Subject: Rover for crop watching, request for a design

Hello,

We supply monitoring equipment to greenhouse growers and want a four-wheeled rover that patrols the rows. Growers now walk them daily to look for disease and dry spots. We expect to sell 20 a year, built to order.

It must show live video over 2.4 GHz Wi-Fi, find its way between benches, light its own path at dusk, and hold a leaf probe of up to 0.1 kg at least 250 mm out from the probe carrier's mounting. It drives at 0.5 m/s or more and turns on the spot at row ends. Our aisles allow 720 mm width, 900 mm length and 700 mm height with the probe parked. Hoses on the floor call for 100 mm of ground clearance. It must climb and stand on 10 degree ramps. Two people lift it into a van, so 35 kg is the limit.

Expect wet concrete, soil, mist and splashes, up to 35 °C. One charge should last an hour's round. Our chargers are 12 V lead-acid types with a 5.5 x 2.5 mm barrel plug. It must carry our standard touch display: 216 x 312 x 16 mm, VESA 100, readable from above. An emergency stop must cut all drives and halt the rover within 200 mm.

Build cost should stay near €3,500, including its share of any tooling.

Our builder is a small farm-machinery firm that welds, machines and assembles. Its regular suppliers cover casting, plastics and rubber moulding, printing, sheet work, forging, extrusion, electronics and coating.

Regards

**Design reasoning**

**Turning at the end of a 720 mm aisle**

The hardest load is the turn on the spot. I start with 350 mm wheels. A 250 mm wheel would put the axle at 125 mm, and the 34 mm radius of a drive's support would then hang at 91 mm, under the 100 mm clearance.

Steered wheels lose on width. With a 385 mm wheelbase and a 480 mm track, each must pivot about 39 degrees to turn on the spot. A wheel 160 mm wide then takes 350 sin 39° + 160 cos 39° = 345 mm across. Two leave about 30 mm for frame and drives inside the limit. So the wheels stay straight and the rover skids round.

At 35 kg each wheel carries 86 N. With all friction taken sideways, a wheel needs µ × 86 × 192.5/240 × 0.175 N m: 9.6 N m at a friction of 0.8, and 13 N m at 1.1. A 10 degree ramp asks only 35 × 9.81 × sin 10° × 0.175/4 = 2.6 N m. One motor a side with chains would have to give double and keep its chains in the soil. I take four closed 12 V worm gear motors, rated 9 N m at 6 A and held to 14 N m at 9 A. A turn is short, so it may run above the rating. At 30 rpm the speed is π × 0.35 × 0.5 = 0.55 m/s.

**Keeping the wheel's weight off the gearbox**

The wheel's middle stands 95 mm outside its hanger, too far out to load a gear motor's own bearings. A live 42CrMo4 axle therefore runs in two sealed 6003 bearings, in a turned aluminium housing outside the hanger. The motor sits inside, with a keyed hollow shaft, and gives torque only. Four M5 screws clamp housing, 5 mm hanger and motor together.

In a skid at 1.1 friction, 95 N acts sideways at 175 mm radius, and the weight acts 64 mm beyond the axle's step to 14 mm. That makes 16.6 + 5.5 = 22 N m, or about 110 MPa where the hub's keyway cuts into the 14 mm section, before notch, drive torque and nut preload; fatigue there must still be worked out. An M8 nut clamps hub, inner rings and spacer against the axle's collar.

Eighty wheels a year don't pay for an injection mould of this size. Rotomoulded polyethylene gives a light hollow wheel with 3 mm walls from a cheap mould, and the mould's pins form the bore and bolt holes. Polyethylene creeps under bolts, so six aluminium distance tubes, 82 mm long, take their pull between hub flange and clamp plate. A moulded rubber band stretches over keys on the crown. The white cap is printed nylon and snaps into the clamp plate.

**A narrow frame between fat tyres**

About 320 mm remain between the wheels. I weld the frame from steel tube: an 80 x 50 mm lower tube and a 40 mm square tube at the nose, tipped 12 degrees, two 40 mm square rails, and cross tubes at the rear. A folded sheet tub would be lighter to look at but needs local stiffeners at every drive. Sawn tube and laser-cut hangers need only a welding jig.

The front hangers run across the lower tube's whole underside and up its back, so wheel torque enters the webs. The rails are coped to that tube and welded all round, which keeps their sections closed against twist. Half the limit weight on one rail at mid-wheelbase gives 172 × 385/4 = 16.5 N m, about 6 MPa. Strength doesn't set the rails. In a skid the 5 mm rear hangers take 30 N m, about 130 MPa, at their welds; a fatigue sum must show whether they need gussets. Powder coating protects the steel.

**Battery low, screen on top**

The chargers settle a sealed lead battery. I choose 12 Ah, and hang its 3.7 kg between the axles in a bent aluminium tray with a strap. Its 144 Wh must feed lamp, camera, scanner, display and computer, rated 10 + 4 + 1.5 + 6 + 15 = 36.5 W. Spending half the charge in an hour leaves about 35 W for drives, servos, relays and losses.

The display sets the case at 256 x 364 mm. Moulds for its two halves would break the cost aim at 20 a year. A folded metal box needs separate hinges, latches and sealed seams. Laser-sintered nylon with 3 mm walls brings hinge knuckles, latches, bosses and ports with it. A foam gasket, squeezed by 1.5 mm, seals the lid. The display screws to the lid, and its video and touch plugs pass a second gasket.

Camera, lamp, scanner and antenna are bought and sit on the nose. The scanner's cap starts at 475 mm, above camera, display and stop button; only the arm behind shades it. The lamp lies where a through axle would run, another reason for short axles.

**Holding 0.1 kg at arm's length**

A linear slide could lift the probe but not turn it to a leaf. I use a small arm with four joints and a turning tool flange, all standard hobby servos in bent sheet brackets. Shoulder to elbow is 92 mm, elbow to wrist 134 mm and wrist to flange about 68 mm: 294 mm stretched.

I estimate 0.06, 0.17 and 0.08 kg for upper arm, forearm and head. Stretched level, the shoulder needs 9.81 × (0.1 × 0.294 + 0.08 × 0.292 + 0.17 × 0.159 + 0.06 × 0.046) = 0.81 N m. A 1.8 N m servo, used to half its stall torque, gives 0.9. The elbow needs about 0.47 N m against 0.5 from a 1 N m servo, so the probe's centre may lie only some 30 mm farther from the elbow than the flange. The wrist needs about 0.12. Shoulder and elbow have an idler bush opposite the horn, so their outputs aren't bent. The base servo's output carries the arm's tipping moment alone, and the wrist's carries the head from one side; both bearings' loads are still to be worked out.

**Stopping, wiring and service**

Four motors at 9 A draw 36 A and the electronics about 4 A, so a hard turn takes the 40 A main fuse to its rating for a moment. Each side has one bridge, and each motor its own thermal breaker. At rest, relays short the motors without needing power. The stop button opens the coils of the drive and brake relays together. The arm then sags, because its servos have no brakes. That stays open: it needs balance springs or the buyer's consent, not yet asked.

Most leads enter the case through split glands that pass ready-made plugs. The arm's trunk cable has 420 mm free behind the case, where I estimate that its farthest pose needs 260 mm.

The frame is welded and coated first, then come the axles and motors, the battery, the nose fittings, the case with its wired plate, the lid, the arm, and last the wheels. For service the lid opens on a cord stay, the battery tray drops out below, and one nut under a snap-on cap frees a wheel.

**Against the customer's list**

- Width: met, 646 mm of 720 over the hubcaps. Length about 800 mm of 900 and height about 625 mm of 700 with the arm parked, over its servo lead: met without the probe. That points up from the flange, at about 578 mm, so it may add some 120 mm; the buyer must give its length.
- Ground clearance: met, 122 mm under the lamp.
- Mass: my budget was 26 kg, and the pieces now add up to about 29 kg. Under 35 kg by estimate; to be weighed.
- Speed: met, 0.55 m/s at rated speed against 0.5. Turning and climbing: met on torque; grip on wet concrete is to be tested. Turning sweeps about 935 mm, wider than an aisle, so the buyer must confirm that room at the row ends.
- Standing on the ramp: to be tested, since it relies on the worms; there is no friction brake. Creep would call for one.
- Stop within 200 mm: estimated under 100 mm, to be tested.
- Probe: 0.1 kg at 294 mm by estimate, if its weight lies close to the flange. The elbow then works at over 90 percent of its rating, so this is to be tested; the 1.8 N m servo would fit there. The arm also stands 60 mm left of centre. It reaches only about 30 mm past the left wheels and stays inside the right ones, so plants on the right need the rover turned.
- One hour's round: to be tested. The 35 W gives each motor about 0.7 A at most; their mean draw must be worked out, and the battery enlarged if it is higher.
- Wi-Fi, video, route finding and light: equipment fitted; range and navigation to be tested.
- Display and charger: met, VESA 100 and a 5.5 x 2.5 mm socket.
- Mist and 35 °C: to be tested. The servos, scanner and display are the doubtful pieces and need covers or sealed types, and the closed case must shed the electronics' heat, a sum still to be done.
- Cost: not costed; parts and moulds must be priced against €3,500. Bought drives and servos, rotomoulded wheels, printed nylon and laser-cut sheet serve it.

The wheels have no encoders, so heading rests on gyro and scanner. The arm could strike the display when shoulder and elbow are both far forward. The controller must prevent that and hold the motors to 9 A; its firmware and the route-finding software are still to be written.

design.py (build123d, millimetres) builds the pieces and their assembly, and ends with product, the parts list, where each made piece names the folder of its shop programs. Its other words: bodies: what moves as one, the first standing still; joins: how the copies of a body hold; joints: a tree, each at 0 in the pose drawn; stops: copies that meet at the end of a range; rolls: how it runs on the floor; cables: drawn only; order: each copy with the way it comes from, and how far; show: about six seconds of the product at work; along: threaded on before the wire is fixed; slings: cloth or cord fast to two bodies; limbs: a latch, tab or flap that bends as part of its piece; yearly: how many are made in a year; spec: the ratings, loads, sizes and flows of such a product; drives: what moves each axis; tools: tool points with their payload. Part 1 of 4:

FILE: design.py
import itertools
import math

from build123d import *
from build123d.topology import SkipClean

# A skid-steered greenhouse rover. It faces -y; its left side is +x.

UP = (Align.CENTER, Align.CENTER, Align.MIN)
DOWN = (Align.CENTER, Align.CENTER, Align.MAX)
SIDES = (1, -1)
SHEET, BEND_R = 2, 2
LEAD_IN = 0.5

# Standard parts
CLEAR = {2.5: 2.7, 3: 3.4, 4: 4.5, 5: 5.5, 6: 6.6, 8: 8.4}  # clearance holes
PILOT = {3.5: 2.8}  # holes for tapping screws in nylon
BUTTON_HEAD = {2.5: (4.7, 1.4, 1.5), 3: (5.7, 1.65, 2), 4: (7.6, 2.2, 2.5), 5: (9.5, 2.75, 3)}  # ISO 7380: diameter, height, key
PAN_HEAD = {3.5: (6.6, 2.9)}
SOCKET_HEAD = {5: (8.5, 5, 4)}  # ISO 4762: diameter, height, key
HEXAGON = {3: 5.5, 5: 8, 6: 10, 8: 13}  # across flats
BOLT_HEAD_H, THIN_NUT_H = {5: 3.5, 6: 4}, 4
LOCK_NUT_H = {3: (2.4, 4), 5: (4.7, 6.2), 6: (5.2, 7), 8: (6.8, 9.2)}  # ISO 7040: hexagon, in all
CLINCH = {3: (4.2, 6.3, 1.5), 5: (6.4, 8.7, 2)}  # shank, body, height
STANDOFF_D = 4.2
RIVET_NUT_HOLE, RIVET_NUT_HEAD, RIVET_NUT_HEAD_H = 7, 10, 1
BEARING_BORE, BEARING_RACE, BEARING_D, BEARING_W = 17, 22.8, 35, 10  # 6003, sealed
BEARING_JOURNAL, BEARING_SEAT = 17.01, 35.01  # m5 and H7: the inner rings are pressed on, the outer rings slide in
DRIVE_KEY_W, DRIVE_KEY_L, KEYWAY_DEPTH, KEYWAY_RISE = 5, 25, 3, 2.3  # DIN 6885 A: square; its depth in the shaft and in the hub
AXLE_WASHER_D, AXLE_WASHER_T = 23, 4  # DIN 6340
SEAL_WASHER_T, FOAM_T = 2, 5
PANEL_SEAL_T, PANEL_SEAL_GAP = 1, 0.8  # free and squeezed

# Wheels. Along a wheel's axis, z points outward from its middle.
WHEEL_D, WHEELBASE, TRACK = 350, 385, 480
WHEEL_R = WHEEL_D / 2
CROWN_R, CROWN_Z, SIDE_Z, LEDGE_Z, CAP_R = 171, 23, 80, 76, 110
WHEEL_WALL, MELT_FILLET, WHEEL_BORE = 3, 1.2, 26
INNER_PAD_Z, OUTER_PAD_Z = -56, 26
SHOULDER_CENTRE, SHOULDER_R, SHOULDER_SPAN = (105, 16), 64, (8, 45, 83)  # the carcass is a torus between these latitudes
OUTER_DISH = [(CAP_R + 1, LEDGE_Z), (104, LEDGE_Z), (99, 20), (46, 20), (43, OUTER_PAD_Z)]  # behind the hubcap
INNER_DISH = [(108, -77), (99, -77), (88, -50), (44, -50), (40, INNER_PAD_Z)]
# The tread. A skin is the (r, z) section over a lug: an arc, then straight lines. A flank runs from one (latitude, degrees round the wheel)
# on the carcass to the next, with the lug on its left, and rises at the angle given.
LUGS, LUG_ROOT_R = 12, 112
HALF_PITCH = 180 / LUGS
BLOCK_SKIN = [(CROWN_R, CROWN_Z), (168.8, 38), (163, 53), (155, 54.5)]
V_SKIN = [(158.5, 60), (156, 69), (150.5, 76.5), (146, 74.5), (130, 79.5), (124, 75.5)]
CHEVRON_SKIN = [(150, 65), (148.8, 70), (146, 74.5), (143, 74.5), (130, 79.5), (124, 75.5)]
BLOCK_SIDE, BLOCK_NOTCH, BLOCK_RAMP = ((8, 3.7), (36, 4), 60), ((30, -0.8), (8, 0.7), 58), ((9, -1), (9, 1), 1)
V_OUTSIDE = [((34, 11.3), (50, 10), 62), ((50, 10), (73, 3.4), 62)]
V_INSIDE, V_CROTCH = ((60, 0), (34, 4.4), 62), ((57, -1), (57, 1), 42)
CHEVRON_OUTSIDE, CHEVRON_INSIDE, CHEVRON_CROTCH = ((73, 6.8), (44, 12.3), 62), ((64, 15), (73, 13), 62), ((65, 16), (65, 14), 50)
V_SIPE = [(144, 5.4), (135, 1.9), (135, -1.9)]  # (r, degrees)
CHEVRON_SIPE = [(132.5, 10.5), (141.5, 15), (132.5, 19.5)]
SIPE_W, SIPE_DEPTH = 2, 1
FLANK_WALL, SIPE_WALL = 0.93, 0.7  # the share of the wall that a lug's flanks get, and how much thicker it is behind the sipes
PIP_D, PIP_H, PIP_R, PIP_TURN = 14, 0.5, 54, 225  # the mark of the mould's vent
BOLT_PCD, WHEEL_BOLTS = 60, 6
SLEEVE_D, SLEEVE_WALL, SLEEVE_HOLE = 9, 1.5, 9.6  # distance tubes round the bolts, in moulded holes
BAND_W, BAND_T, BAND_STRETCH = 34, 2.3, 1
RIBS, RIB_L, RIB_TIP, RIB_ROOT = 240, 27, 2, 2.8
BAND_KEYS, KEY_W, KEY_L, KEY_H = 24, 2.5, 16, 1.5  # under the band

# Hubcap. A recess has half outlines at its brim and at its foot, along and across its middle line.
SPOKES, CAP_WALL, CAP_FOOT_Z, CAP_TOP_Z = 5, 2.5, 59, 80
CAP_BOSS_R, CAP_BOSS_Z, CAP_RING_R, CAP_RING_W = 16, 74, 12.5, 1
CAP_CROWN = [(CAP_BOSS_R + 1, 71), (58, 82), (105, 79)]
CAP_SKIRT = [(103.3, LEDGE_Z), (101.5, CAP_FOOT_Z)]
WINDOW_TOP = [(26.5, 0), (32.5, 10.5), (55, 24), (82, 35), (94, 36.5), (100.5, 24), (103.5, 0)]
WINDOW_FOOT = [(41, 0), (44, 6), (60, 15), (79, 21.5), (88, 22), (93, 14), (95, 0)]
FORK_TOP = [(21, 0), (25, 4.5), (42, 7), (62, 10.5), (90, 19), (101, 17.5), (103.5, 0)]
FORK_FOOT, FORK_Z = [(30, 0), (33, 0.8), (45, 1.2), (62, 2.5), (88, 8), (96, 7), (98, 0)], 70
CAP_BRIM = [(0, 0, 0), (0.18, 0.45, 15), (0.42, 0.78, 40), (0.72, 0.95, 65), (1, 1.02, 75)]  # shares of a recess's flare and depth; its side's lean there
DIMPLE_D, DIMPLE_R, DIMPLE_Z = 9, 22, 70.5
FINGER_R, FINGER_W, FINGER_T, FINGER_PLAY, FINGER_BARB, FINGER_PRELOAD = 54, 12, 3, 0.2, 0.8, 0.4

# Hub, axle and bearing housing. Along a drive's axis, z points outward from the hanger's outer face.
HANGER_X, HANGER_T, HANGER_R, HANGER_HOLE = 145, 5, 34, 30
WHEEL_Z = TRACK / 2 - HANGER_X
CLAMP_D, CLAMP_T = 114, 3
FLANGE_D, FLANGE_T = 76, 6
NECK_D, NECK_L, SPIGOT_D, HUB_L = 22, 2, WHEEL_BORE - 0.6, 32
FLANGE_Z = INNER_PAD_Z - FLANGE_T
HUB_Z = WHEEL_Z + FLANGE_Z - NECK_L
HOUSING_D, HOUSING_FLANGE_D, HOUSING_FLANGE_T, HOUSING_PCD = 42, 64, 5, 52
HOUSING_L, HOUSING_BORE, END_FLOAT = HUB_Z, 31, 0.1
SPACER_D, SPACER_WALL, SPACER_L = 22, 2, HUB_Z - 2 * BEARING_W  # between the inner rings
DRIVE_BORE, AXLE_D, AXLE_THREAD, AXLE_PITCH, AXLE_EDGE = 14, 13.98, 8, 1.25, 0.5
COLLAR_D, COLLAR_L, AXLE_INNER_Z, AXLE_OUTER_Z = 21, 2.5, -46, 79
JOURNAL_END_Z, AXLE_SHOULDER_Z = HUB_Z - 0.5, HUB_Z + HUB_L - 0.5  # both stand back, so that the nut clamps hub, inner rings and spacer
AXLE_LAND, RELIEF_D, RELIEF_W = 1.5, 6.2, 2  # the land centres the wheel's washer
KEYS_Z = (-25, HUB_Z + HUB_L / 2 - 0.5)  # in the gear motor and in the hub

# Worm gear motor. Its z is the output's axis, from the middle of its head; the motor points along x. It is alike on both faces.
GEAR_D, GEAR_W, GEAR_BOSS_D, GEAR_BOSS_H, GEAR_THREAD_L = 64, 40, 29.6, 2, 12
GEAR_LUG_D, GEAR_LUG_R, GEAR_LUGS, GEAR_SEAM_Z = 10, 33, (200, 340), 14
WORM_Y, WORM_D, WORM_END_X, OUTPUT_D = 29, 28, -13, 24
CAN_X, CAN_D, CAN_L, BRUSH_L, MOTOR_SOCKET = 50, 54, 85, 14, (14, 9, 14)

# Frame. The nose's y and z run back and up from the lower tube's front top edge.
TUBE, TUBE_WALL, TUBE_R = 40, 2, 4
RAIL_WALL, RAIL_TONGUE = 1.5, 43  # the tongue runs on under the lower tube
NOSE_Y, NOSE_Z, NOSE_TILT = -224, 298, 12
NOSE_L, NOSE_DEPTH, NOSE_H = 295, 80, 50
RAIL_X, RAIL_TOP = 100, 295
RAIL_Z = RAIL_TOP - TUBE / 2
REAR_TUBE_Y, AXLE_TUBE_H = 330, 25
TIE_BAR_Y, TIE_BAR_Z, TIE_BAR_D = -200, 233, 12
HANGER_TOP_HALF = TUBE / 2 + 4  # at the axle tube
HANGER_KNEE, HEEL_W, HEEL_H, HEEL_R = 54, 12, 42, 2.5  # the front hanger steps back over its motor, and a heel rises behind the lower tube
VENT_D = 4

# Battery, tray and strap
BATTERY_L, BATTERY_W, BATTERY_H, BATTERY_Z = 151, 98, 95, 135
BATTERY_TABS, BATTERY_TAB_H = [(62, side * 25) for side in SIDES], 6
TRAY_HALF, TRAY_W, TRAY_EDGE, TRAY_BOLT_Y = 78, 100, 113, 30
STRAP_W, STRAP_BOLT_Y, STRAP_END = 30, 65, 77
PAD_L, PAD_SQUEEZE = 90, 1.5
STRAP_H = BATTERY_H + FOAM_T - PAD_SQUEEZE
TRAY_H = RAIL_TOP - TUBE - RIVET_NUT_HEAD_H - BATTERY_Z

# Lamp
LAMP_Y, LAMP_Z, LAMP_W, LAMP_H, LAMP_RIM = -220, 173, 128, 102, 9
LENS_W, LENS_H, LENS_T, LAMP_BEZEL_T, LAMP_SCREW_INSET = 110, 84, 3, 2, 5
REFLECTOR_W, REFLECTOR_H, REFLECTOR_DEPTH, REFLECTOR_T = 40, 34, 36, 0.5  # its floor
LAMP_FINS, LAMP_FIN_T, LAMP_FIN_DEPTH = 9, 2, 46
LAMP_WALL, LAMP_DEPTH, LAMP_PIVOT, LED_W, LED_H = 2, 54, 26, 20, 2
LAMP_BOLT_X, LAMP_BOLT_Y, LAMP_BRACKET_W, LAMP_EYE_R = 30, 60, 30, 11

# Camera. Its z points forward along the lens, from the face.
CAMERA_Y, CAMERA_Z = -227, 413
CAMERA_R, CAMERA_WALL, CAMERA_L, CAMERA_TAPER_Z, CAMERA_BACK_R = 37, 2, 152, -128, 31
HOOD_Z, SHELL_Z, CAMERA_SEAM = 11, -16, 6
FACE_R, FACE_DEPTH = 28.5, 24
WINDOW_W, WINDOW_H, WINDOW_R = 36, 29, 7
SPOTS, SPOT_D = [(side * 6, -21.5) for side in SIDES], 10
CAMERA_FOOT_Y, CAMERA_FOOT_D, CAMERA_FOOT_H, CAMERA_NECK_D, CAMERA_WAY_D = -112, 76, 16, 30, 12
CAMERA_SCREWS, CAMERA_SCREW_R, CAMERA_SHELF_WAY = (90, 210, 330), 28, 36  # the way passes the plugs, and its edge keeps clear of the leads
NOSE_BOLT_X, NOSE_BOLT_Z = -27, 15
NOSE_SPACER_D, NOSE_SPACER_L = 12, TUBE - TUBE_WALL  # it goes in through the tube's rear wall

# Post, antenna and scanner
POST_X, POST_Y, SHELF_Z = 77, -130, 354
FOOT_D, FOOT_T, FOOT_SCREW_R, POST_D, POST_H = 58, 5, 22, 18, 60
FOOT_SCREWS = (90, 210, 330)
SHELF_T, SHELF_DROP = 3, 32
ANTENNA_AT, ANTENNA_Z, ANTENNA_LUG_H = (7, 12.5), 56, 8
ANTENNA_D, ANTENNA_L, ANTENNA_LEAN, ANTENNA_STUD = 4, 36, 10, 15
COLUMN_Y, COLUMN_Z, COLUMN_H, COLUMN_W, COLUMN_FOOT_W, COLUMN_FLAT, COLUMN_WALL = -174, 380, 66, 50, 45, 9, 2.5
COLUMN_SCREWS, COLUMN_SCREW_SINK, COLUMN_LUG_W, COLUMN_PORT_Z = (32, 42), 4, 14, 14
DECK_T, DECK_TAB_W, DECK_TAB_H, DECK_SCREW_DROP, DECK_PLAY = 2, 18, 14, 8, 0.25
WING_SPAN, WING_W, SCANNER_BACK = 105, 16, 7  # the scanner stands this far behind the column's middle
SCANNER_W, SCANNER_H, SCANNER_CAP_D, SCANNER_CAP_H, SCANNER_HOLES = 58, 27, 55, 21, 49
SCANNER_SEAM_Z, SCANNER_WAY_D = 23, 19  # the way passes a USB-A plug

# Emergency stop: it faces up beside the camera, above wheels and display and out of the arm's reach
STOP_X, STOP_Y, STOP_Z, STOP_SHELF_W, STOP_SHELF_HOLE = -100, -104, 340, 72, 16
STOP_BOX_W, STOP_BASE_H, STOP_BOX_H, STOP_WALL, STOP_SCREWS = 68, 27, 53, 2.5, [(side * 20, side * 27) for side in SIDES]
STOP_COLLAR_D, STOP_COLLAR_H, STOP_HEAD_D, STOP_HEAD_H, STOP_TOP, STOP_TRAVEL = 29.5, 11, 40, 19, 92, 5

# Case. The base's z starts under its floor, the lid's at the seam. Its grained skin is the sintered nylon's own
CASE_Y, CASE_W, CASE_L, CASE_R, CASE_WALL = 122, 256, 364, 30, 3
BODY_INSET, BAND_Z, SEAM_Z = 7, 54, 69
LID_BAND_H, LID_INSET, LID_H, LID_SHOULDER_R = 16, 5, 32, 10
TONGUE_INSET, TONGUE_T, TONGUE_H = 7, 2.5, 2.5
GASKET_W, GASKET_SQUEEZE = 5, 1.5
GROOVE_DEPTH = TONGUE_H + FOAM_T - GASKET_SQUEEZE
HINGE_X, HINGE_Y, KNUCKLES, KNUCKLE_PITCH, KNUCKLE_R, KNUCKLE_GAP = 134, 103, 9, 10.5, 4, 0.5
HINGE_PIN_D, HINGE_PIN_L, LID_OPENS = 3, 90, 100
KNUCKLE_BORE, KNURL_SEAT, KNURL_D, KNURL_L = 3.5, 3.1, 3.2, 8
STAY_D, STAY_X, STAY_Y, STAY_EYE_W, STAY_EYE_H, STAY_BASE_Z, STAY_LID_Z = 3, 0, -163, 12, 8, -13, 13  # the eyes' facing sides, from the seam
LUG_Y, LUG_L, CASE_FOOT_Y, CASE_FOOT_L = 78, 44, 124, 32
LATCH_W, LATCH_T, LATCH_GAP, LATCH_ROOT, LATCH_END, LATCH_HOOK, LATCH_OPENS = 36, 1.8, 5, 11, -26, 4, 11
LATCH_RAMP_L, LATCH_RAMP_H = 2.6, 2.2  # draws the lid down onto its gasket
CASE_BOLT_Y, CASE_PAD_H = 147, 5
DISPLAY_Y, DISPLAY_W, DISPLAY_L, DISPLAY_H, DISPLAY_GAP, DISPLAY_BEZEL = -23, 216, 312, 16, 3, 11
VESA, DISPLAY_PLUG_X, DISPLAY_BAY = 100, -36, 7  # VESA 100
LID_WINDOW_AT, LID_WINDOW, LID_WINDOW_SEAT = (70, DISPLAY_Y), (22, 44), 0.5  # the display's video and touch plugs pass here, in a foam gasket
GLAND_AT, GLAND_BOSS_D, GLAND_Z, GLAND_H, GLAND_THREAD = (12, 158), 32, 54, 19, 8
PORT_Z = 30
FLOOR_PORTS, FRONT_PORT_X, REAR_PORTS_X = [(x, -147) for x in (0, 45, -45)], 26, (-5, 76)
SWITCH_Y, CHARGE_X = -129, -88  # on the right wall, between the wheels; on the rear wall, clear of the arm's stand
ENTRY_THREAD, ENTRY_L, ENTRY_FLATS, ENTRY_HEX_H, ENTRY_H, ENTRY_BORE = 25, 11, 32, 6, 16, 20  # split cable glands, which pass ready-made leads with their plugs
HEAVY, MOTOR_WIRE, TWIN, SIGNAL, SERVO_WIRE, TRUNK, THIN = 4.5, 2.6, 4, 3.5, 2.4, 7, 2  # the leads' diameters
# The glands' inserts: the circle on which the holes lie, and the leads that they grip
BATTERY_INSERT, MOTOR_INSERT, TRUNK_INSERT, SERVO_INSERT = (8, [HEAVY] * 2), (11, [MOTOR_WIRE] * 4), (0, [TRUNK]), (9, [SERVO_WIRE] * 3)
NOSE_INSERT = (12, [THIN, MOTOR_WIRE, SIGNAL, TWIN, TWIN, SIGNAL])

# Electronics, placed from the middle of the case
PLATE_Z, PLATE_W, PLATE_L, PLATE_SCREWS = 11, 210, 236, (196, 110)
BRIDGE_W, BRIDGE_HOLES, BRIDGE_RISE, BRIDGE_BLOCK_H, BRIDGE_POLE = 50, 40, 25, 11, 7
BRIDGES_AT = [(side * 70, -88) for side in SIDES]
COMPUTER_AT, COMPUTER_HOLES, COMPUTER_PORT_Y = (-58, 58), (49, 58), 54  # Raspberry Pi hole pattern
BOARD_AT, BOARD_W, BOARD_L, BOARD_T, BOARD_HOLES, BOARD_RISE = (42, 74), 100, 76, 1.6, (92, 68), 8
CONVERTERS_AT, CONVERTER_SIZE = [(side * 71, -13) for side in SIDES], (44, 30, 18)
FUSE_AT, FUSE_SIZE = (0, -104), (46, 20, 18)
BLADE_FUSES_AT, BLADE_FUSE_SIZE = [(71, 11), (71, 27)], (30, 14, 14)  # servos, charging
RELAY_AT, BRAKES_AT, RELAY_SIZE = (0, -74), [(side * 72, -45) for side in SIDES], (28, 28, 27)
BREAKERS_AT, BREAKERS_SIZE = (0, -42), (56, 28, 18)
BLOCK_AT, BLOCK_SIZE = (0, 0), (48, 46, 20)
EAR_OUT, EAR_T = 6, 2.5  # the modules' mounting ears
# Plugs on the controller board, from its middle
SERVO_PLUGS = [(-12 + 8 * k, 24) for k in range(5)]
BRIDGE_PLUGS = [(26, -31), (3, -31)]
SUPPLY_PLUG, SERVO_SUPPLY_PLUG = (-24, -31), (34, 33)
STOP_PLUG, COIL_PLUG, *BRAKE_PLUGS, LAMP_PLUG = [(-44, 18 - 9 * k) for k in range(5)]
LINK_PLUG = (-9, -16)

# Arm. A servo's z is its output's axis, from the underside of its ears; its long end lies at -x.
SERVO_ENDS, SERVO_W, SERVO_UP, SERVO_DOWN = (-30.3, 10.1), 20, 10, 26.7  # standard hobby servo
SERVO_EARS, SERVO_EAR_T = 54.5, 2.5
SERVO_MID = sum(SERVO_ENDS) / 2
SERVO_HOLES = [(SERVO_MID + end * 49.5 / 2, side * 5) for end in SIDES for side in SIDES]
SERVO_LEAD = (SERVO_ENDS[1], 0, 4 - SERVO_DOWN)
SERVO_WINDOW = (SERVO_ENDS[1] - SERVO_ENDS[0] + 0.6, SERVO_W + 0.6)
HORN_D, HORN_T, HORN_Z, HORN_PCD, HUB_HOLE = 20, 2.5, 17, 14, 6
ARM_X, ARM_Y, ARM_Z = 60, 384, 343
ARM_STAND_ENDS, ARM_STAND_WALL_Y, ARM_STAND_BOLTS = (-42, 22), -39, (-30, 10)
CRADLE_ENDS, CRADLE_WALL, CRADLE_TAB, CRADLE_BACK, CRADLE_HUB_Z, IDLER_R = (-39, 19), 15, 10, -34.5, -15, 11
U_L, U_W, U_INSIDE = 46, 25, 54
U_MID = HORN_Z - U_INSIDE / 2
IDLER_BUSH_D, IDLER_SEAT, IDLER_NUT_L = 8, 7.97, 6
LINK_END, LINK_L, LINK_D, LINK_BORE, LINK_HUB_D, LINK_HUB_T, LINK_PCD = 45, 44, 12, 8, 22, 4, 16
SHOULDER_LEAN, FOREARM_LEAN, HEAD_DIP = 16, 8, 20
SERVO_TRAVEL, SHOULDER_FORWARD, ELBOW_FORWARD = 180, 52, 94  # the horns are set so that each travel ends short of the case
# The head: a plate on the wrist's horn, drawn level with y up; a wall that turns outward from it and slopes; under the wall a shelf for the servo
HEAD_PLATE, HEAD_CORNER, HEAD_BEND, HEAD_SLOPE = [(-17, -12), (-8, 15), (37, 3)], 40, 60, 24
HEAD_REACH, HEAD_DROP, HEAD_BACK, HEAD_SHELF = 32.5, 26.5, 20, (59, 30)
TIE_AT, PLUG_SIZE = 22, (8, 5, 14)


def polar(r, angle):
    return r * math.cos(math.radians(angle)), r * math.sin(math.radians(angle))


def hub_holes(pcd):
    return [polar(pcd / 2, 45 + 90 * k) for k in range(4)]


def corners_of(width, length):
    return [(x * width / 2, y * length / 2) for x in SIDES for y in SIDES]


def turned(profile, inset=0, arc=360):
    """A body of revolution about z from its (r, z) corners, smaller all round by inset."""
    with BuildPart() as body:
        with BuildSketch(Plane.XZ):
            Polygon(*profile, align=None)
            if inset:
                offset(amount=-inset, kind=Kind.ARC if inset > 0 else Kind.INTERSECTION)
        revolve(axis=Axis.Z, revolution_arc=arc)
    return body.part


def rod(d, z0, z1, at=(0, 0)):
    return Solid.make_cylinder(d / 2, abs(z1 - z0), Plane((*at, min(z0, z1))))


def slab(width, length, radius, z0, z1, at=(0, 0)):
    with BuildPart() as body:
        with BuildSketch(Plane.XY.offset(z0)):
            with Locations(at):
                RectangleRounded(width, length, radius)
        extrude(amount=z1 - z0)
    return body.part


def ring_of(count, *shapes):
    return [shape.rotate(Axis.Z, 360 / count * k, transform=True) for k in range(count) for shape in shapes]


def bent_section(*corners, thickness=SHEET, radius=BEND_R):
    """The section of a strip whose middle runs through the corners."""
    with BuildLine(mode=Mode.PRIVATE) as middle:
        FilletPolyline(*corners, radius=radius + thickness / 2)
    left, right = (middle.wire().offset_2d(thickness / 2, side=side, closed=False) for side in (Side.LEFT, Side.RIGHT))
    ends = [Edge.make_line(left @ t, min((right @ 0, right @ 1), key=lambda p: (p - left @ t).length)) for t in (0, 1)]
    face = Face(Wire([*left.edges(), *right.edges(), *ends]))
    return face if face.normal_at().Z > 0 else -face


# Wheel, band and cap


def on_shoulder(latitude, height=0):
    """The (r, z) of a point over the carcass."""
    return tuple(c + p for c, p in zip(SHOULDER_CENTRE, polar(SHOULDER_R + height, latitude)))


def spun(arcs, corners, inset, arc=360):
    """A body of revolution whose section is the arcs and the lines through corners. With an inset it is the room behind a moulded wall."""
    with BuildPart() as body:
        with BuildSketch(Plane.XZ):
            with BuildLine():
                for points in arcs:
                    ThreePointArc(*points)
                for points in corners:
                    Polyline(*points)
            make_face()
            if inset:  # the melt fills the room's corners
                offset(amount=-inset - MELT_FILLET)
                offset(amount=MELT_FILLET)
        revolve(axis=Axis.Z, revolution_arc=arc)
    return body.part


def flank(start, end, rise):
    feet, normals = [], Vector()
    for latitude, turn in (start, end):
        foot, above = (Vector(*polar(r, turn), z) for r, z in (on_shoulder(latitude), on_shoulder(latitude, 1)))
        feet, normals = [*feet, foot], normals + above - foot
    along = (feet[1] - feet[0]).normalized()
    aside = along.cross(normals).normalized()
    up, out = polar(1, rise)
    return Plane(feet[0], z_dir=aside.cross(along) * up + aside * out)


def lug(skin, flanks, inset, sunk=0):
    """The part of a lug that lies in half a pitch; its root is buried in the carcass."""
    root = [(LUG_ROOT_R, skin[-1][1] - 6), (LUG_ROOT_R, 0), (skin[0][0], 0)]
    skin = [(r, z - sunk * (k in (3, 4))) for k, (r, z) in enumerate(skin)]
    with BuildPart() as body:
        add(spun([skin[:3]], [[*skin[2:], *root, skin[0]]], inset, HALF_PITCH))
        for side in flanks:
            split(bisect_by=flank(*side).offset(-FLANK_WALL * inset), keep=Keep.BOTTOM)
    return body.solids()


def tread_lugs(inset):
    """In half a pitch: two halves of forked blocks, an arm of a V lug and half a chevron."""
    sunk = SIPE_WALL if inset else 0
    block = [*lug(BLOCK_SKIN, [BLOCK_SIDE, BLOCK_NOTCH], inset), *lug(BLOCK_SKIN, [BLOCK_SIDE, BLOCK_RAMP], inset)]
    return [*block, *[half.mirror(Plane.XZ.rotated((0, 0, HALF_PITCH / 2))) for half in block],
            *[part for inner in (V_INSIDE, V_CROTCH) for part in lug(V_SKIN, [*V_OUTSIDE, inner], inset, sunk)],
            *[part for inner in (CHEVRON_INSIDE, CHEVRON_CROTCH) for part in lug(CHEVRON_SKIN, [CHEVRON_OUTSIDE, inner], inset, sunk)]]


def carcass(inset, arc=360):
    shoulder = [on_shoulder(latitude) for latitude in SHOULDER_SPAN]
    inner = [(r, -z) for r, z in shoulder]
    return spun([shoulder, inner], [[inner[0], (CROWN_R, -CROWN_Z), (CROWN_R, CROWN_Z), shoulder[0]],
                                    [shoulder[2], *OUTER_DISH, (WHEEL_BORE / 2, OUTER_PAD_Z), (WHEEL_BORE / 2, INNER_PAD_Z), *INNER_DISH[::-1], inner[2]]],
                inset, arc)


def sipe(line, skin):
    """A shallow groove in the flat of a lug."""
    (r0, z0), (r1, z1) = skin[3:5]
    floor = [(2 * r0 - r1, 2 * z0 - z1 - SIPE_DEPTH), (r1, z1 - SIPE_DEPTH), (0, z1 - SIPE_DEPTH)]
    with BuildPart() as groove:
        with BuildSketch():
            add(Face(Wire.make_polygon([polar(*p) for p in line], close=False).offset_2d(SIPE_W / 2, Kind.INTERSECTION)))
        extrude(amount=2 * SIDE_Z, dir=(0, 0, 1))
        add(turned([(0, -1), (floor[0][0], -1), *floor]).rotate(Axis.Z, 180), mode=Mode.SUBTRACT)
    return groove.part


def wheel_sector(inset):
    """One pitch of the wheel, or of the room in it."""
    def both_shoulders(shapes):
        return [*shapes, *[shape.mirror(Plane.XY) for shape in shapes]]

    with BuildPart() as sector:
        add(carcass(inset, HALF_PITCH))
        add(both_shoulders(tread_lugs(inset)))
        if not inset:
            add(both_shoulders([sipe(V_SIPE, V_SKIN), sipe(CHEVRON_SIPE, CHEVRON_SKIN)]), mode=Mode.SUBTRACT)
        mirror(about=Plane.XZ)
    return sector.solid()


def band_keys(r, play=0):
    """A ridge round the crown with bars across it: they hold the band against side slip and torque."""
    with BuildPart() as keys:
        Cylinder(r + KEY_H, KEY_L + 2 * play)
        with BuildPart(mode=Mode.INTERSECT):
            Cylinder(WHEEL_R, KEY_W + 2 * play)
            with PolarLocations(r, BAND_KEYS, 180 / BAND_KEYS):
                Box(4 * KEY_H, KEY_W + 2 * play, BAND_W)
        Hole(r - KEY_H)
    return keys.part


BOLT_CIRCLE = [polar(BOLT_PCD / 2, 360 / WHEEL_BOLTS * k) for k in range(WHEEL_BOLTS)]


def bolt_tube():
    """The wall that forms round each of the mould's six pins."""
    r, low, high = SLEEVE_HOLE / 2 + WHEEL_WALL, INNER_PAD_Z + WHEEL_WALL, OUTER_PAD_Z - WHEEL_WALL
    foot = r + MELT_FILLET / 2
    return turned([(0, low - 1), (foot, low - 1), (foot, low), (r, low + MELT_FILLET / 2), (r, high - MELT_FILLET / 2), (foot, high), (foot, high + 1),
                   (0, high + 1)])


def wheel_body(hollow):
    with BuildPart() as sector:
        add(wheel_sector(0))
        if hollow:
            add(wheel_sector(WHEEL_WALL), mode=Mode.SUBTRACT)
    first, *others = ring_of(LUGS, sector.part)
    floor = INNER_DISH[2][1]
    features = [band_keys(CROWN_R), rod(PIP_D, floor - PIP_H, floor + 1, polar(PIP_R, PIP_TURN))]
    tubes = [Pos(at) * bolt_tube() for at in BOLT_CIRCLE] if hollow else []
    with SkipClean(), BuildPart() as wheel:  # the pitches keep their own faces
        add(first.fuse(*others, glue=True), clean=False)
        add([*features, *tubes], clean=False)
        add([rod(SLEEVE_HOLE, -SIDE_Z, SIDE_Z, at) for at in BOLT_CIRCLE], clean=False, mode=Mode.SUBTRACT)
    return wheel.part


def make_wheel():
    return wheel_body(hollow=True)


def make_tread_band():
    root = CROWN_R + BAND_T
    rib = [(root - 0.3, -RIB_ROOT / 2 / root), (WHEEL_R, -RIB_TIP / 2 / root), (WHEEL_R, RIB_TIP / 2 / root), (root - 0.3, RIB_ROOT / 2 / root)]
    with BuildPart() as band:
        with BuildSketch():
            Polygon(*[polar(r, 360 / RIBS * k + math.degrees(turn)) for k in range(RIBS) for r, turn in rib], align=None)
        extrude(amount=RIB_L / 2, both=True)
        for side in SIDES:  # smooth margins
            add(rod(2 * root, side * RIB_L / 2, side * BAND_W / 2))
        Cylinder(CROWN_R - BAND_STRETCH, BAND_W, mode=Mode.SUBTRACT)  # stretched over the crown
        add(band_keys(CROWN_R - BAND_STRETCH, 0.2), mode=Mode.SUBTRACT)
    return band.part


def crown_z(r):
    """The height of the hubcap's crown, an arc through three points."""
    arc = Edge.make_three_point_arc(*CAP_CROWN)
    return arc.arc_center.Y + math.sqrt(arc.radius ** 2 - (r - arc.arc_center.X) ** 2)


def cap_recess(top, foot, foot_z, grow=0):
    """A window or a fork's groove, whose sides roll over into the crown; larger all round by grow."""
    top, foot = ([Vector(p) for p in (*half, *[(x, -y) for x, y in half[-2:0:-1]])] for half in (top, foot))
    outward = [Vector(0, 0, 1).cross(after - before).normalized() for before, after in zip(top[-1:] + top, top[1:] + top[:1])]
    sections = []
    for flare, rise, lean in CAP_BRIM:
        aside, down = polar(grow, lean)
        points = [f + (t - f) * flare + way * aside for t, f, way in zip(top, foot, outward)]
        sections.append([p + Vector(0, 0, foot_z + rise * (crown_z(p.length) - foot_z) - (down if rise else grow)) for p in points])
    sections.append([Vector(p.X, p.Y, CAP_TOP_Z + 12) for p in sections[-1]])
    stations = [0, *itertools.accumulate((b - a).length for a, b in zip(top, top[1:] + top[:1]))]
    return Solid.make_loft([Wire([Edge.make_spline(points, periodic=True, parameters=stations)]) for points in sections])


def make_hubcap():
    stem, tip = FINGER_R + FINGER_PLAY, FINGER_R - FINGER_PRELOAD - FINGER_BARB
    ramp_z, root_z = OUTER_PAD_Z - FINGER_BARB, crown_z(FINGER_R) - CAP_WALL

    def recesses(grow):
        return [ring_of(SPOKES, cap_recess(WINDOW_TOP, WINDOW_FOOT, CAP_FOOT_Z - 1, grow).rotate(Axis.Z, 180 / SPOKES)),
                ring_of(SPOKES, cap_recess(FORK_TOP, FORK_FOOT, FORK_Z, grow))]

    with BuildPart() as cap:
        with BuildSketch(Plane.XZ):
            with BuildLine():
                Polyline(CAP_CROWN[0], (CAP_RING_R + 1.5, CAP_BOSS_Z), (0, CAP_BOSS_Z), (0, CAP_FOOT_Z), *CAP_SKIRT[::-1], (CAP_R, LEDGE_Z))
                ThreePointArc((CAP_R, LEDGE_Z), (CAP_R - 1.5, CAP_TOP_Z - 0.5), (CAP_CROWN[-1][0] + 1, CAP_TOP_Z))
                Line((CAP_CROWN[-1][0] + 1, CAP_TOP_Z), CAP_CROWN[-1])
                ThreePointArc(*CAP_CROWN)
            make_face()
        revolve(axis=Axis.Z)
        with BuildPart(mode=Mode.SUBTRACT):
            with BuildSketch(Plane.XZ):
                wall_r = CAP_SKIRT[1][0] - CAP_WALL
                under = [(r, crown_z(r) - CAP_WALL - 0.5) for r in (CAP_CROWN[0][0], CAP_CROWN[1][0], wall_r)]
                with BuildLine():
                    Polyline(under[0], (0, under[0][1]), (0, CAP_FOOT_Z - 1), (wall_r, CAP_FOOT_Z - 1), under[-1])
                    ThreePointArc(*under)
                make_face()
            revolve(axis=Axis.Z)
            add(rod(2 * DIMPLE_R + DIMPLE_D + CAP_WALL, DIMPLE_Z - CAP_WALL - 0.5, CAP_TOP_Z), mode=Mode.SUBTRACT)
            for ring in recesses(CAP_WALL):
                add(ring, mode=Mode.SUBTRACT)
        # The fingers are drawn unbent. The clamp plate's edge spreads them, and their 45 degree ramps draw the rim onto the wheel's ledge.
        with BuildPart(mode=Mode.PRIVATE) as finger:
            with BuildSketch(Plane.XZ):
                Polygon((stem, root_z), (stem, ramp_z + stem - tip), (tip, ramp_z), (tip, ramp_z - 0.5), (stem + 0.6, ramp_z - 4),
                        (stem + FINGER_T, ramp_z - 4), (stem + FINGER_T, root_z), align=None)
            extrude(amount=FINGER_W / 2, both=True)
        add(ring_of(SPOKES, finger.part))
        for ring in recesses(0):
            add(ring, mode=Mode.SUBTRACT)
        with Locations((0, 0, DIMPLE_Z)):
            with PolarLocations(DIMPLE_R, SPOKES):
                Cylinder(DIMPLE_D / 2, CAP_TOP_Z - DIMPLE_Z, align=UP, mode=Mode.SUBTRACT)
        with Locations((0, 0, CAP_BOSS_Z)):  # the groove round the boss's badge
            Torus(CAP_RING_R, CAP_RING_W / 2, mode=Mode.SUBTRACT)
    return cap.part


# Hub and axle


def keyed_bore(z0, z1):
    """An H7 bore with a lead-in at each end, and its keyway on +x."""
    r = DRIVE_BORE / 2
    with BuildPart() as bore:
        add(turned([(0, z0), (r + LEAD_IN, z0), (r, z0 + LEAD_IN), (r, z1 - LEAD_IN), (r + LEAD_IN, z1), (0, z1)]))
        with Locations((0, 0, z0)):
            Box(r + KEYWAY_RISE, DRIVE_KEY_W, z1 - z0, align=(Align.MIN, Align.CENTER, Align.MIN))
    return bore.part


def make_wheel_hub():
    """About the wheel's middle."""
    back = FLANGE_Z - NECK_L
    with BuildPart() as hub:
        add([rod(NECK_D, back, FLANGE_Z), rod(FLANGE_D, FLANGE_Z, INNER_PAD_Z), rod(SPIGOT_D, INNER_PAD_Z, back + HUB_L)])
        rims = hub.edges().filter_by(GeomType.CIRCLE)
        chamfer(rims.group_by(SortBy.RADIUS)[-1] + rims.group_by(Axis.Z)[-1], LEAD_IN)
        add(keyed_bore(back, back + HUB_L), mode=Mode.SUBTRACT)
        with PolarLocations(BOLT_PCD / 2, WHEEL_BOLTS):
            Hole(CLEAR[5] / 2)
    return hub.part


def make_distance_tube():
    """From the hub's flange to the clamp plate: it takes the bolt's pull off the polyethylene, and passes the torque to the wheel's whole width."""
    return make_sleeve(SLEEVE_D - 2 * SLEEVE_WALL, SLEEVE_D, OUTER_PAD_Z - INNER_PAD_Z)


def make_clamp_plate():
    with BuildPart() as plate:
        Cylinder(CLAMP_D / 2, CLAMP_T, align=UP)
        Hole(WHEEL_BORE / 2)
        with PolarLocations(BOLT_PCD / 2, WHEEL_BOLTS):
            Hole(CLEAR[5] / 2)
        with PolarLocations(FINGER_R, SPOKES):  # notches key the hubcap's fingers
            Box(CLAMP_D / 2, FINGER_W + 2 * FINGER_PLAY, CLAMP_T, align=(Align.MIN, Align.CENTER, Align.MIN), mode=Mode.SUBTRACT)
    return plate.part


KEY_SEATS = [Plane((AXLE_D / 2 - KEYWAY_DEPTH, 0, z), x_dir=(0, 0, 1), z_dir=(1, 0, 0)).location for z in KEYS_Z]


def make_axle():
    """Its nut is tightened to 12 N m."""
    r, journal, collar, thread, land = AXLE_D / 2, BEARING_JOURNAL / 2, COLLAR_D / 2, AXLE_THREAD / 2, AXLE_SHOULDER_Z + AXLE_LAND
    with BuildPart() as axle:
        with BuildSketch(Plane.XZ):
            Polygon((0, AXLE_INNER_Z), (r - AXLE_EDGE, AXLE_INNER_Z), (r, AXLE_INNER_Z + AXLE_EDGE), (r, -COLLAR_L), (collar, -COLLAR_L), (collar, 0),
                    (journal, 0), (journal, JOURNAL_END_Z - AXLE_EDGE), (journal - AXLE_EDGE, JOURNAL_END_Z), (r, JOURNAL_END_Z),
                    (r, AXLE_SHOULDER_Z - AXLE_EDGE), (r - AXLE_EDGE, AXLE_SHOULDER_Z), (thread, AXLE_SHOULDER_Z), (thread, land), (RELIEF_D / 2, land),
                    (RELIEF_D / 2, land + RELIEF_W), (thread, land + RELIEF_W), (thread, AXLE_OUTER_Z - 1), (thread - 1, AXLE_OUTER_Z), (0, AXLE_OUTER_Z),
                    align=None)
        revolve(axis=Axis.Z)
        with BuildSketch(*KEY_SEATS):
            SlotOverall(DRIVE_KEY_L, DRIVE_KEY_W)
        extrude(amount=AXLE_D, mode=Mode.SUBTRACT)
    return axle.part


SEAT_DEPTH = BEARING_W + END_FLOAT / 2


def make_bearing_housing():
    """A bearing goes in from each end, against the shoulder between them."""
    r = BEARING_SEAT / 2
    with BuildPart() as housing:
        add([rod(HOUSING_FLANGE_D, 0, HOUSING_FLANGE_T), rod(HOUSING_D, 0, HOUSING_L)])
        rims = housing.edges().filter_by(GeomType.CIRCLE)
        chamfer(rims.group_by(SortBy.RADIUS)[-1] + rims.group_by(Axis.Z)[-1], LEAD_IN)
        Hole(HOUSING_BORE / 2)
        for mouth, way in ((0, 1), (HOUSING_L, -1)):
            floor = mouth + way * SEAT_DEPTH
            add(turned([(0, mouth), (r + LEAD_IN, mouth), (r, mouth + way * LEAD_IN), (r, floor), (0, floor)]), mode=Mode.SUBTRACT)
        with Locations(*hub_holes(HOUSING_PCD)):
            Hole(CLEAR[5] / 2)
    return housing.part


def make_bearing_spacer():
    return make_sleeve(SPACER_D - 2 * SPACER_WALL, SPACER_D, SPACER_L)


# Frame

NOSE = Pos(0, NOSE_Y, NOSE_Z) * Rot(NOSE_TILT, 0, 0)


def on_nose(y, z):
    """The rover's y and z of a point on the tilted tubes."""
    return tuple((NOSE * Pos(0, y, z)).position)[1:]


def behind_nose(z):
    """The y of the tubes' rear face at a height."""
    y0, z0 = on_nose(NOSE_DEPTH, 0)
    return y0 + (z0 - z) * math.tan(math.radians(NOSE_TILT))


RAIL_Y = behind_nose(RAIL_Z)
RAIL_L = REAR_TUBE_Y - TUBE / 2 - RAIL_Y
COPE_AT = Vector(on_nose(NOSE_DEPTH, -NOSE_H)) - Vector(RAIL_Y, RAIL_Z)  # the lower tube's rear bottom corner, in a rail's y and z
AXLE_TUBE_L, REAR_TUBE_L, TIE_BAR_L = 2 * (HANGER_X - HANGER_T), 2 * RAIL_X + TUBE, 2 * HANGER_X + 5
# Holes in the tubes: place, way into the tube, diameter, depth
THROUGH_WALL = TUBE_WALL + 3
LOWER_TUBE_HOLES = [((side * LAMP_BOLT_X, LAMP_BOLT_Y - NOSE_DEPTH / 2, -NOSE_H / 2), (0, 0, 1), RIVET_NUT_HOLE, THROUGH_WALL) for side in SIDES]
UPPER_TUBE_HOLES = [((NOSE_BOLT_X, end * TUBE / 2, NOSE_BOLT_Z - TUBE / 2), (0, -end, 0), d, THROUGH_WALL + 2)
                    for end, d in ((-1, CLEAR[6]), (1, NOSE_SPACER_D + 0.1))]
RAIL_HOLES = [*[((0, CASE_Y + end * CASE_BOLT_Y - RAIL_Y, TUBE / 2), (0, 0, -1), RIVET_NUT_HOLE, THROUGH_WALL) for end in SIDES],
              *[((0, end * TRAY_BOLT_Y - RAIL_Y, -TUBE / 2), (0, 0, 1), RIVET_NUT_HOLE, THROUGH_WALL) for end in SIDES]]
AXLE_TUBE_HOLES = [((0, 0, -AXLE_TUBE_H / 2), (0, 0, 1), VENT_D, THROUGH_WALL)]
REAR_TUBE_HOLES = [((ARM_X + x, 0, TUBE / 2), (0, 0, -1), RIVET_NUT_HOLE, THROUGH_WALL) for x in ARM_STAND_BOLTS]


def box_tube(plane, width, height, length, holes, wall=TUBE_WALL):
    with BuildPart() as tube:
        with BuildSketch(plane):
            RectangleRounded(width, height, TUBE_R)
            RectangleRounded(width - 2 * wall, height - 2 * wall, TUBE_R - wall, mode=Mode.SUBTRACT)
        extrude(amount=length)
        for at, way, d, depth in holes:
            with Locations(Plane(at, z_dir=way)):
                Cylinder(d / 2, depth, align=UP, mode=Mode.SUBTRACT)
    return tube.part


def make_lower_tube():
    return box_tube(Plane.YZ.offset(-NOSE_L / 2), NOSE_DEPTH, NOSE_H, NOSE_L, LOWER_TUBE_HOLES)


def make_upper_tube():
    return box_tube(Plane.YZ.offset(-NOSE_L / 2), TUBE, TUBE, NOSE_L, UPPER_TUBE_HOLES)


def make_axle_tube():
    """It lies across under the rails; the rear hangers close its ends."""
    return box_tube(Plane.YZ.offset(-AXLE_TUBE_L / 2), TUBE, AXLE_TUBE_H, AXLE_TUBE_L, AXLE_TUBE_HOLES)


def make_tie_bar():
    return make_sleeve(TIE_BAR_D - 2 * TUBE_WALL, TIE_BAR_D, TIE_BAR_L)


def make_rear_tube():
    return box_tube(Plane.YZ.offset(-REAR_TUBE_L / 2), TUBE, TUBE, REAR_TUBE_L, REAR_TUBE_HOLES)


def make_rail():
    """It is coped to the lower tube's back and underside, so that all four walls meet the tube and one seam all round shuts it."""
    with BuildPart() as rail:
        add(box_tube(Plane.ZX.offset(-RAIL_TONGUE), TUBE, TUBE, RAIL_L + RAIL_TONGUE, RAIL_HOLES, RAIL_WALL))
        with BuildSketch(Plane.YZ):
            with Locations(Location(COPE_AT, NOSE_TILT)):
                RectangleRounded(NOSE_DEPTH, NOSE_H, TUBE_R, align=(Align.MAX, Align.MIN))
        extrude(amount=TUBE, both=True, mode=Mode.SUBTRACT)
    return rail.part


def hanger(*top):
    """A round eye for the drive, whose sides run up to the corners at the top. x points to the rover's middle and y up, from the axle."""
    def tangent(corner, way):
        return polar(HANGER_R, math.degrees(math.atan2(corner[1], corner[0]) + way * math.acos(HANGER_R / math.hypot(*corner))))

    near, far = tangent(top[0], -1), tangent(top[-1], 1)
    with BuildPart() as plate:
        with BuildSketch():
            with BuildLine():
                Polyline(near, *top, far)
                ThreePointArc(far, (0, -HANGER_R), near)
            make_face()
        extrude(amount=HANGER_T, dir=(0, 0, 1))
        Hole(HANGER_HOLE / 2)
        with Locations(*hub_holes(HOUSING_PCD)):
            Hole(CLEAR[5] / 2)
    return plate.part


def make_front_hanger():
    """It is welded across the lower tube's whole underside and up its back: the wheel's torque goes into the webs, and the open end stays square."""
    heel = [(NOSE_DEPTH + HEEL_W, -HEEL_W), (NOSE_DEPTH + HEEL_W / 2, HEEL_H), (NOSE_DEPTH, HEEL_H), (NOSE_DEPTH, 0)]
    top = [on_nose(y, z - NOSE_H) for y, z in (*heel, (TUBE_R, 0))]
    with BuildPart() as plate:
        add(hanger((HANGER_R, HANGER_KNEE), *[(y + WHEELBASE / 2, z - WHEEL_R) for y, z in top]))
        fillet(plate.edges().filter_by(Axis.Z).filter_by(lambda e: e.center().X > 0 and e.center().Y > HANGER_R), HEEL_R)
        with Locations((TIE_BAR_Y + WHEELBASE / 2, TIE_BAR_Z - WHEEL_R)):
            Hole(TIE_BAR_D / 2 + 0.15)
    return plate.part


def make_rear_hanger():
    with BuildPart() as plate:
        add(hanger(*[(side * HANGER_TOP_HALF, RAIL_TOP - TUBE + TUBE_R - WHEEL_R) for side in SIDES]))
        fillet(plate.edges().filter_by(Axis.Z).group_by(Axis.Y)[-1], TUBE_R)
    return plate.part


NOSE_BOLT = NOSE * Pos(NOSE_BOLT_X, NOSE_DEPTH - TUBE, NOSE_BOLT_Z) * Rot(90, 0, 0)


def shelf(y, x0, x1, back, top=SHELF_Z):
    """A shelf about the point at y on its top, with a flange that lies on the upper tube's back."""
    corner = behind_nose(top - SHELF_T / 2) - y + SHELF_T / 2 / math.cos(math.radians(NOSE_TILT))
    down = polar(SHELF_DROP, NOSE_TILT - 90)
    with BuildPart() as body:
        with BuildSketch(Plane.YZ.offset(x0)):
            add(bent_section((back, -SHELF_T / 2), (corner, -SHELF_T / 2), (corner + down[0], down[1] - SHELF_T / 2), thickness=SHELF_T, radius=SHELF_T))
        extrude(amount=x1 - x0)
        fillet(body.edges().filter_by(Axis.Z).group_by(Axis.Y)[-1], FOOT_D / 3)
    return body.part


def make_post_shelf():
    with BuildPart() as body:
        add(shelf(POST_Y, -FOOT_D / 2, FOOT_D / 2, FOOT_D / 2))
        add([rod(3, -SHELF_T, 0, polar(FOOT_SCREW_R, a)) for a in FOOT_SCREWS], mode=Mode.SUBTRACT)  # M3
    return body.part


def make_stop_shelf():
    with BuildPart() as body:
        add(shelf(STOP_Y, -STOP_SHELF_W / 2, STOP_SHELF_W / 2, STOP_SHELF_W / 2, STOP_Z))
        add([rod(STOP_SHELF_HOLE, -SHELF_T, 0), *[rod(4, -SHELF_T, 0, at) for at in STOP_SCREWS]], mode=Mode.SUBTRACT)  # M4
    return body.part


def make_camera_shelf():
    """One bolt clamps it; its edge lies against the post's shelf."""
    with BuildPart() as body:
        add(shelf(CAMERA_FOOT_Y, -CAMERA_FOOT_D / 2, POST_X - FOOT_D / 2 - 0.5, CAMERA_FOOT_D / 2))
        add([rod(CAMERA_SHELF_WAY, -SHELF_T, 0), *[rod(CLEAR[4], -SHELF_T, 0, polar(CAMERA_SCREW_R, a)) for a in CAMERA_SCREWS]], mode=Mode.SUBTRACT)
        with Locations(Pos(0, -CAMERA_FOOT_Y, -SHELF_Z) * NOSE_BOLT):
            Cylinder(CLEAR[6] / 2, 2 * (TUBE + 2 * SHELF_T), mode=Mode.SUBTRACT)
    return body.part


def make_battery_tray():
    """The battery stands on z = 0."""
    half = [(-TRAY_EDGE, TRAY_H - SHEET / 2), (-TRAY_HALF, TRAY_H - SHEET / 2), (-TRAY_HALF, -SHEET / 2)]
    with BuildPart() as tray:
        with BuildSketch(Plane.XZ):
            add(bent_section(*half, *[(-x, z) for x, z in half[::-1]]))
        extrude(amount=TRAY_W / 2, both=True)
        fillet(tray.edges().filter_by(Axis.Z).filter_by(lambda e: abs(e.center().X) > TRAY_EDGE - 1), 5)
        add(slab(STRAP_W, 2 * STRAP_END, 5, -SHEET, 0))  # tongues for the strap
        with Locations(*[(0, end * STRAP_BOLT_Y) for end in SIDES]):
            Hole(CLINCH[5][0] / 2)
        with Locations(*corners_of(2 * RAIL_X, 2 * TRAY_BOLT_Y)):
            Hole(CLEAR[6] / 2)
    return tray.part

def make_battery_strap():
    leg = BATTERY_W / 2 + SHEET
    half = [(-STRAP_END, SHEET / 2), (-leg, SHEET / 2), (-leg, STRAP_H + SHEET / 2)]
    with BuildPart() as strap:
        with BuildSketch(Plane.YZ):
            add(bent_section(*half, *[(-y, z) for y, z in half[::-1]]))
        extrude(amount=STRAP_W / 2, both=True)
        fillet(strap.edges().filter_by(Axis.Z).filter_by(lambda e: abs(e.center().Y) > STRAP_END - 1), 5)
        with Locations(*[(0, end * STRAP_BOLT_Y) for end in SIDES]):
            Hole(CLEAR[6] / 2)
    return strap.part


def make_battery_pad():
    with BuildPart() as pad:
        add(slab(STRAP_W, PAD_L, 3, 0, FOAM_T))
    return pad.part


# Nose fittings

LAMP_SEAT = NOSE * Pos(0, LAMP_BOLT_Y, -NOSE_H - RIVET_NUT_HEAD_H)
LAMP_EYE = tuple((LAMP_SEAT.inverse() * Pos(0, LAMP_Y + LAMP_PIVOT, LAMP_Z)).position)[1:]


def make_lamp_bracket():
    leg, knee, half = LENS_W / 2 + SHEET / 2, -14, LAMP_BRACKET_W / 2
    lean = math.degrees(math.atan2(LAMP_EYE[1] - knee, LAMP_EYE[0]))
    eye = [Vector(LAMP_EYE) + Vector(polar(LAMP_EYE_R, lean + turn)) for turn in (-90, 0, 90)]
    with BuildPart() as bracket:
        with BuildSketch(Plane.XZ):
            add(bent_section((-leg, -LAMP_H), (-leg, -SHEET / 2), (leg, -SHEET / 2), (leg, -LAMP_H)))
        extrude(amount=LAMP_H, both=True)
        with BuildSketch(Plane.YZ):
            with BuildLine():
                Polyline(eye[0], (-half, knee), (-half, 1), (half, 1), (half, knee - 6), eye[2])
                ThreePointArc(*eye)
            make_face()
            with Locations(LAMP_EYE):
                Circle(CLEAR[5] / 2, mode=Mode.SUBTRACT)
        extrude(amount=LAMP_W, both=True, mode=Mode.INTERSECT)
        with Locations(*[(side * LAMP_BOLT_X, 0) for side in SIDES]):
            Hole(CLEAR[6] / 2)
    return bracket.part


def make_post():
    r = POST_D / 2
    with BuildPart() as post:
        add(turned([(0, 0), (FOOT_D / 2, 0), (FOOT_D / 2, FOOT_T - 1.5), (FOOT_D / 2 - 2, FOOT_T), (17, FOOT_T), (14, 9), (r + 1, 10), (r, 12), (r, POST_H - 1),
                    (r - 1, POST_H), (0, POST_H)]))
        add(slab(COLUMN_LUG_W, r, 1, COLUMN_Z - SHELF_Z, ANTENNA_Z, (0, -r / 2 - 0.5)))  # pad for the column
        with BuildSketch(Plane.XY.offset(ANTENNA_Z)):
            SlotCenterPoint((ANTENNA_AT[0] / 2, ANTENNA_AT[1] / 2), ANTENNA_AT, 11)
        extrude(amount=-ANTENNA_LUG_H)
        add(rod(CLEAR[5], FOOT_D / 2, POST_H, ANTENNA_AT), mode=Mode.SUBTRACT)
        with Locations(*[polar(FOOT_SCREW_R, a) for a in FOOT_SCREWS]):
            Hole(CLEAR[3] / 2)
        with Locations(*[Plane((0, r, z), z_dir=(0, 1, 0)) for z in COLUMN_SCREWS]):
            CounterBoreHole(CLEAR[3] / 2 + 0.2, 3.6, COLUMN_SCREW_SINK)
    return post.part


def column_shape(inset):
    """A rounded collar for the deck's tabs, over a body that tapers to its foot."""
    with BuildPart() as body:
        for z, width in ((inset, COLUMN_FOOT_W), (COLUMN_H - DECK_TAB_H, COLUMN_W), (COLUMN_H, COLUMN_W)):
            with BuildSketch(Plane.XY.offset(z)):
                RectangleRounded(width - 2 * inset, width - 2 * inset, (width - COLUMN_FLAT) / 2 - inset)
        loft(ruled=True)
        fillet(body.edges().group_by(Axis.Z)[0], 4 - inset)
    return body.part


def make_scanner_column():
    pad_y = POST_Y - POST_D / 2 - 0.5 - COLUMN_Y
    screw_z = COLUMN_H - DECK_SCREW_DROP
    with BuildPart() as column:
        add(column_shape(0))
        with Locations((0, pad_y, COLUMN_WALL / 2)):
            Box(COLUMN_LUG_W, pad_y, SHELF_Z + ANTENNA_Z - COLUMN_Z - COLUMN_WALL / 2, align=(Align.CENTER, Align.MAX, Align.MIN))
        add(column_shape(COLUMN_WALL), mode=Mode.SUBTRACT)
        Hole(VENT_D / 2)
        with Locations(Plane((-COLUMN_W / 2, 0, COLUMN_PORT_Z), z_dir=(-1, 0, 0))):  # the scanner's cable
            Hole(SCANNER_WAY_D / 2, COLUMN_W / 4)
        with Locations(*[Plane((side * (COLUMN_W / 2 - 1), 0, screw_z), z_dir=(-side, 0, 0)) for side in SIDES]):
            Cylinder(4, 9, align=UP)
            Cylinder(PILOT[3.5] / 2, 20, mode=Mode.SUBTRACT)
        with Locations(*[Plane((0, pad_y, SHELF_Z + z - COLUMN_Z), z_dir=(0, 1, 0)) for z in COLUMN_SCREWS]):
            Hole(PILOT[3.5] / 2, pad_y / 2)
    return column.part


def make_scanner_deck():
    """It caps the column; four thin wings carry the scanner's corners and stand out to guard them."""
    tab = COLUMN_W / 2 + DECK_PLAY + DECK_T / 2
    with BuildPart() as deck:
        with BuildSketch():
            RectangleRounded(2 * tab + DECK_T, 2 * tab + DECK_T, tab - DECK_TAB_W / 2)
            with Locations((0, SCANNER_BACK)):
                for turn in (45, -45):
                    SlotOverall(WING_SPAN, WING_W, rotation=turn)
                Circle(SCANNER_WAY_D / 2, mode=Mode.SUBTRACT)
                with Locations(*corners_of(SCANNER_HOLES, SCANNER_HOLES)):
                    Circle(CLEAR[3] / 2, mode=Mode.SUBTRACT)
        extrude(amount=DECK_T)
        with PolarLocations(tab, 3, 180, 270):  # tabs on the column's front and sides
            Box(DECK_T, DECK_TAB_W, DECK_TAB_H, align=DOWN)
        with Locations((0, 0, -DECK_SCREW_DROP)):
            Cylinder(CLEAR[3] / 2 + 0.2, WING_SPAN, rotation=(0, 90, 0), mode=Mode.SUBTRACT)
    return deck.part


# Case


def case_outline(inset, z0, z1):
    return slab(CASE_W - 2 * inset, CASE_L - 2 * inset, CASE_R - inset, z0, z1)


def case_ring(outer, inner, z0, z1):
    with BuildPart() as ring:
        add(case_outline(outer, z0, z1))
        add(case_outline(inner, z0, z1), mode=Mode.SUBTRACT)
    return ring.part


def knuckles(first, z, way):
    """Every second knuckle of both hinges, on webs that rise (way 1) or hang (way -1) from the pin."""
    gap = HINGE_X - CASE_W / 2
    with BuildPart() as knuckle:
        with BuildSketch(Plane.XZ):
            Circle(KNUCKLE_R)
            Polygon(*[(0, 0), (0, way * (KNUCKLE_R - 0.2)), (-gap - 1, way * 9), (-gap - 1, 0)][::way], align=None)
        extrude(amount=(KNUCKLE_PITCH - KNUCKLE_GAP) / 2, both=True)
    with BuildPart() as row:
        for k in range(first, KNUCKLES, 2):
            with Locations(*[(HINGE_X, end * (HINGE_Y + (k - KNUCKLES // 2) * KNUCKLE_PITCH), z) for end in SIDES]):
                add(knuckle.part)
                bore = KNURL_SEAT if k == KNUCKLES - 1 else KNUCKLE_BORE  # the outermost grips the pin's knurl
                Cylinder(bore / 2, KNUCKLE_PITCH, rotation=(90, 0, 0), mode=Mode.SUBTRACT)
    return row.part


def stay_eye(wall_y, z0):
    """An eye on the inside of the front wall, for the lid's cord."""
    with BuildPart() as eye:
        with BuildSketch(Plane.XY.offset(z0)):
            with Locations((STAY_X, wall_y)):
                Rectangle(STAY_EYE_W, STAY_Y - wall_y, align=(Align.CENTER, Align.MIN))
            with Locations((STAY_X, STAY_Y)):
                Circle(STAY_EYE_W / 2)
                Circle(STAY_D / 2 + 0.3, mode=Mode.SUBTRACT)
        extrude(amount=STAY_EYE_H)
    return eye.part


def side_pad(y, length, x0, z0, z1, taper):
    """A pad on the hinge side, on which the case can stand."""
    with BuildPart() as pad:
        for x, less in ((x0, 0), (HINGE_X, taper)):
            with BuildSketch(Plane((x, y, (z0 + z1) / 2), x_dir=(0, 1, 0), z_dir=(1, 0, 0))):
                RectangleRounded(length - 2 * less, z1 - z0 - less, 4)
        loft(ruled=True)
        fillet(pad.faces().sort_by(Axis.X)[-1].edges(), 2.5)
    return pad.part


WALL_X, WALL_Y = CASE_W / 2 - BODY_INSET, CASE_L / 2 - BODY_INSET
LATCH_X = -CASE_W / 2 - LATCH_GAP
CATCH_X = LATCH_X + 0.3
# The ports on the base's outside, with z outward: battery, left and right motors, nose, arm trunk, servo leads
ENTRY_PORTS = [*[Pos(at) * Rot(180, 0, 0) for at in FLOOR_PORTS], Pos(FRONT_PORT_X, -WALL_Y, PORT_Z) * Rot(90, 0, 0),
               *[Pos(x, WALL_Y, PORT_Z) * Rot(-90, 0, 0) for x in REAR_PORTS_X]]
SWITCH_PORT, CHARGE_PORT = Pos(-WALL_X, SWITCH_Y, PORT_Z) * Rot(0, -90, 0), Pos(CHARGE_X, WALL_Y, PORT_Z) * Rot(-90, 0, 0)
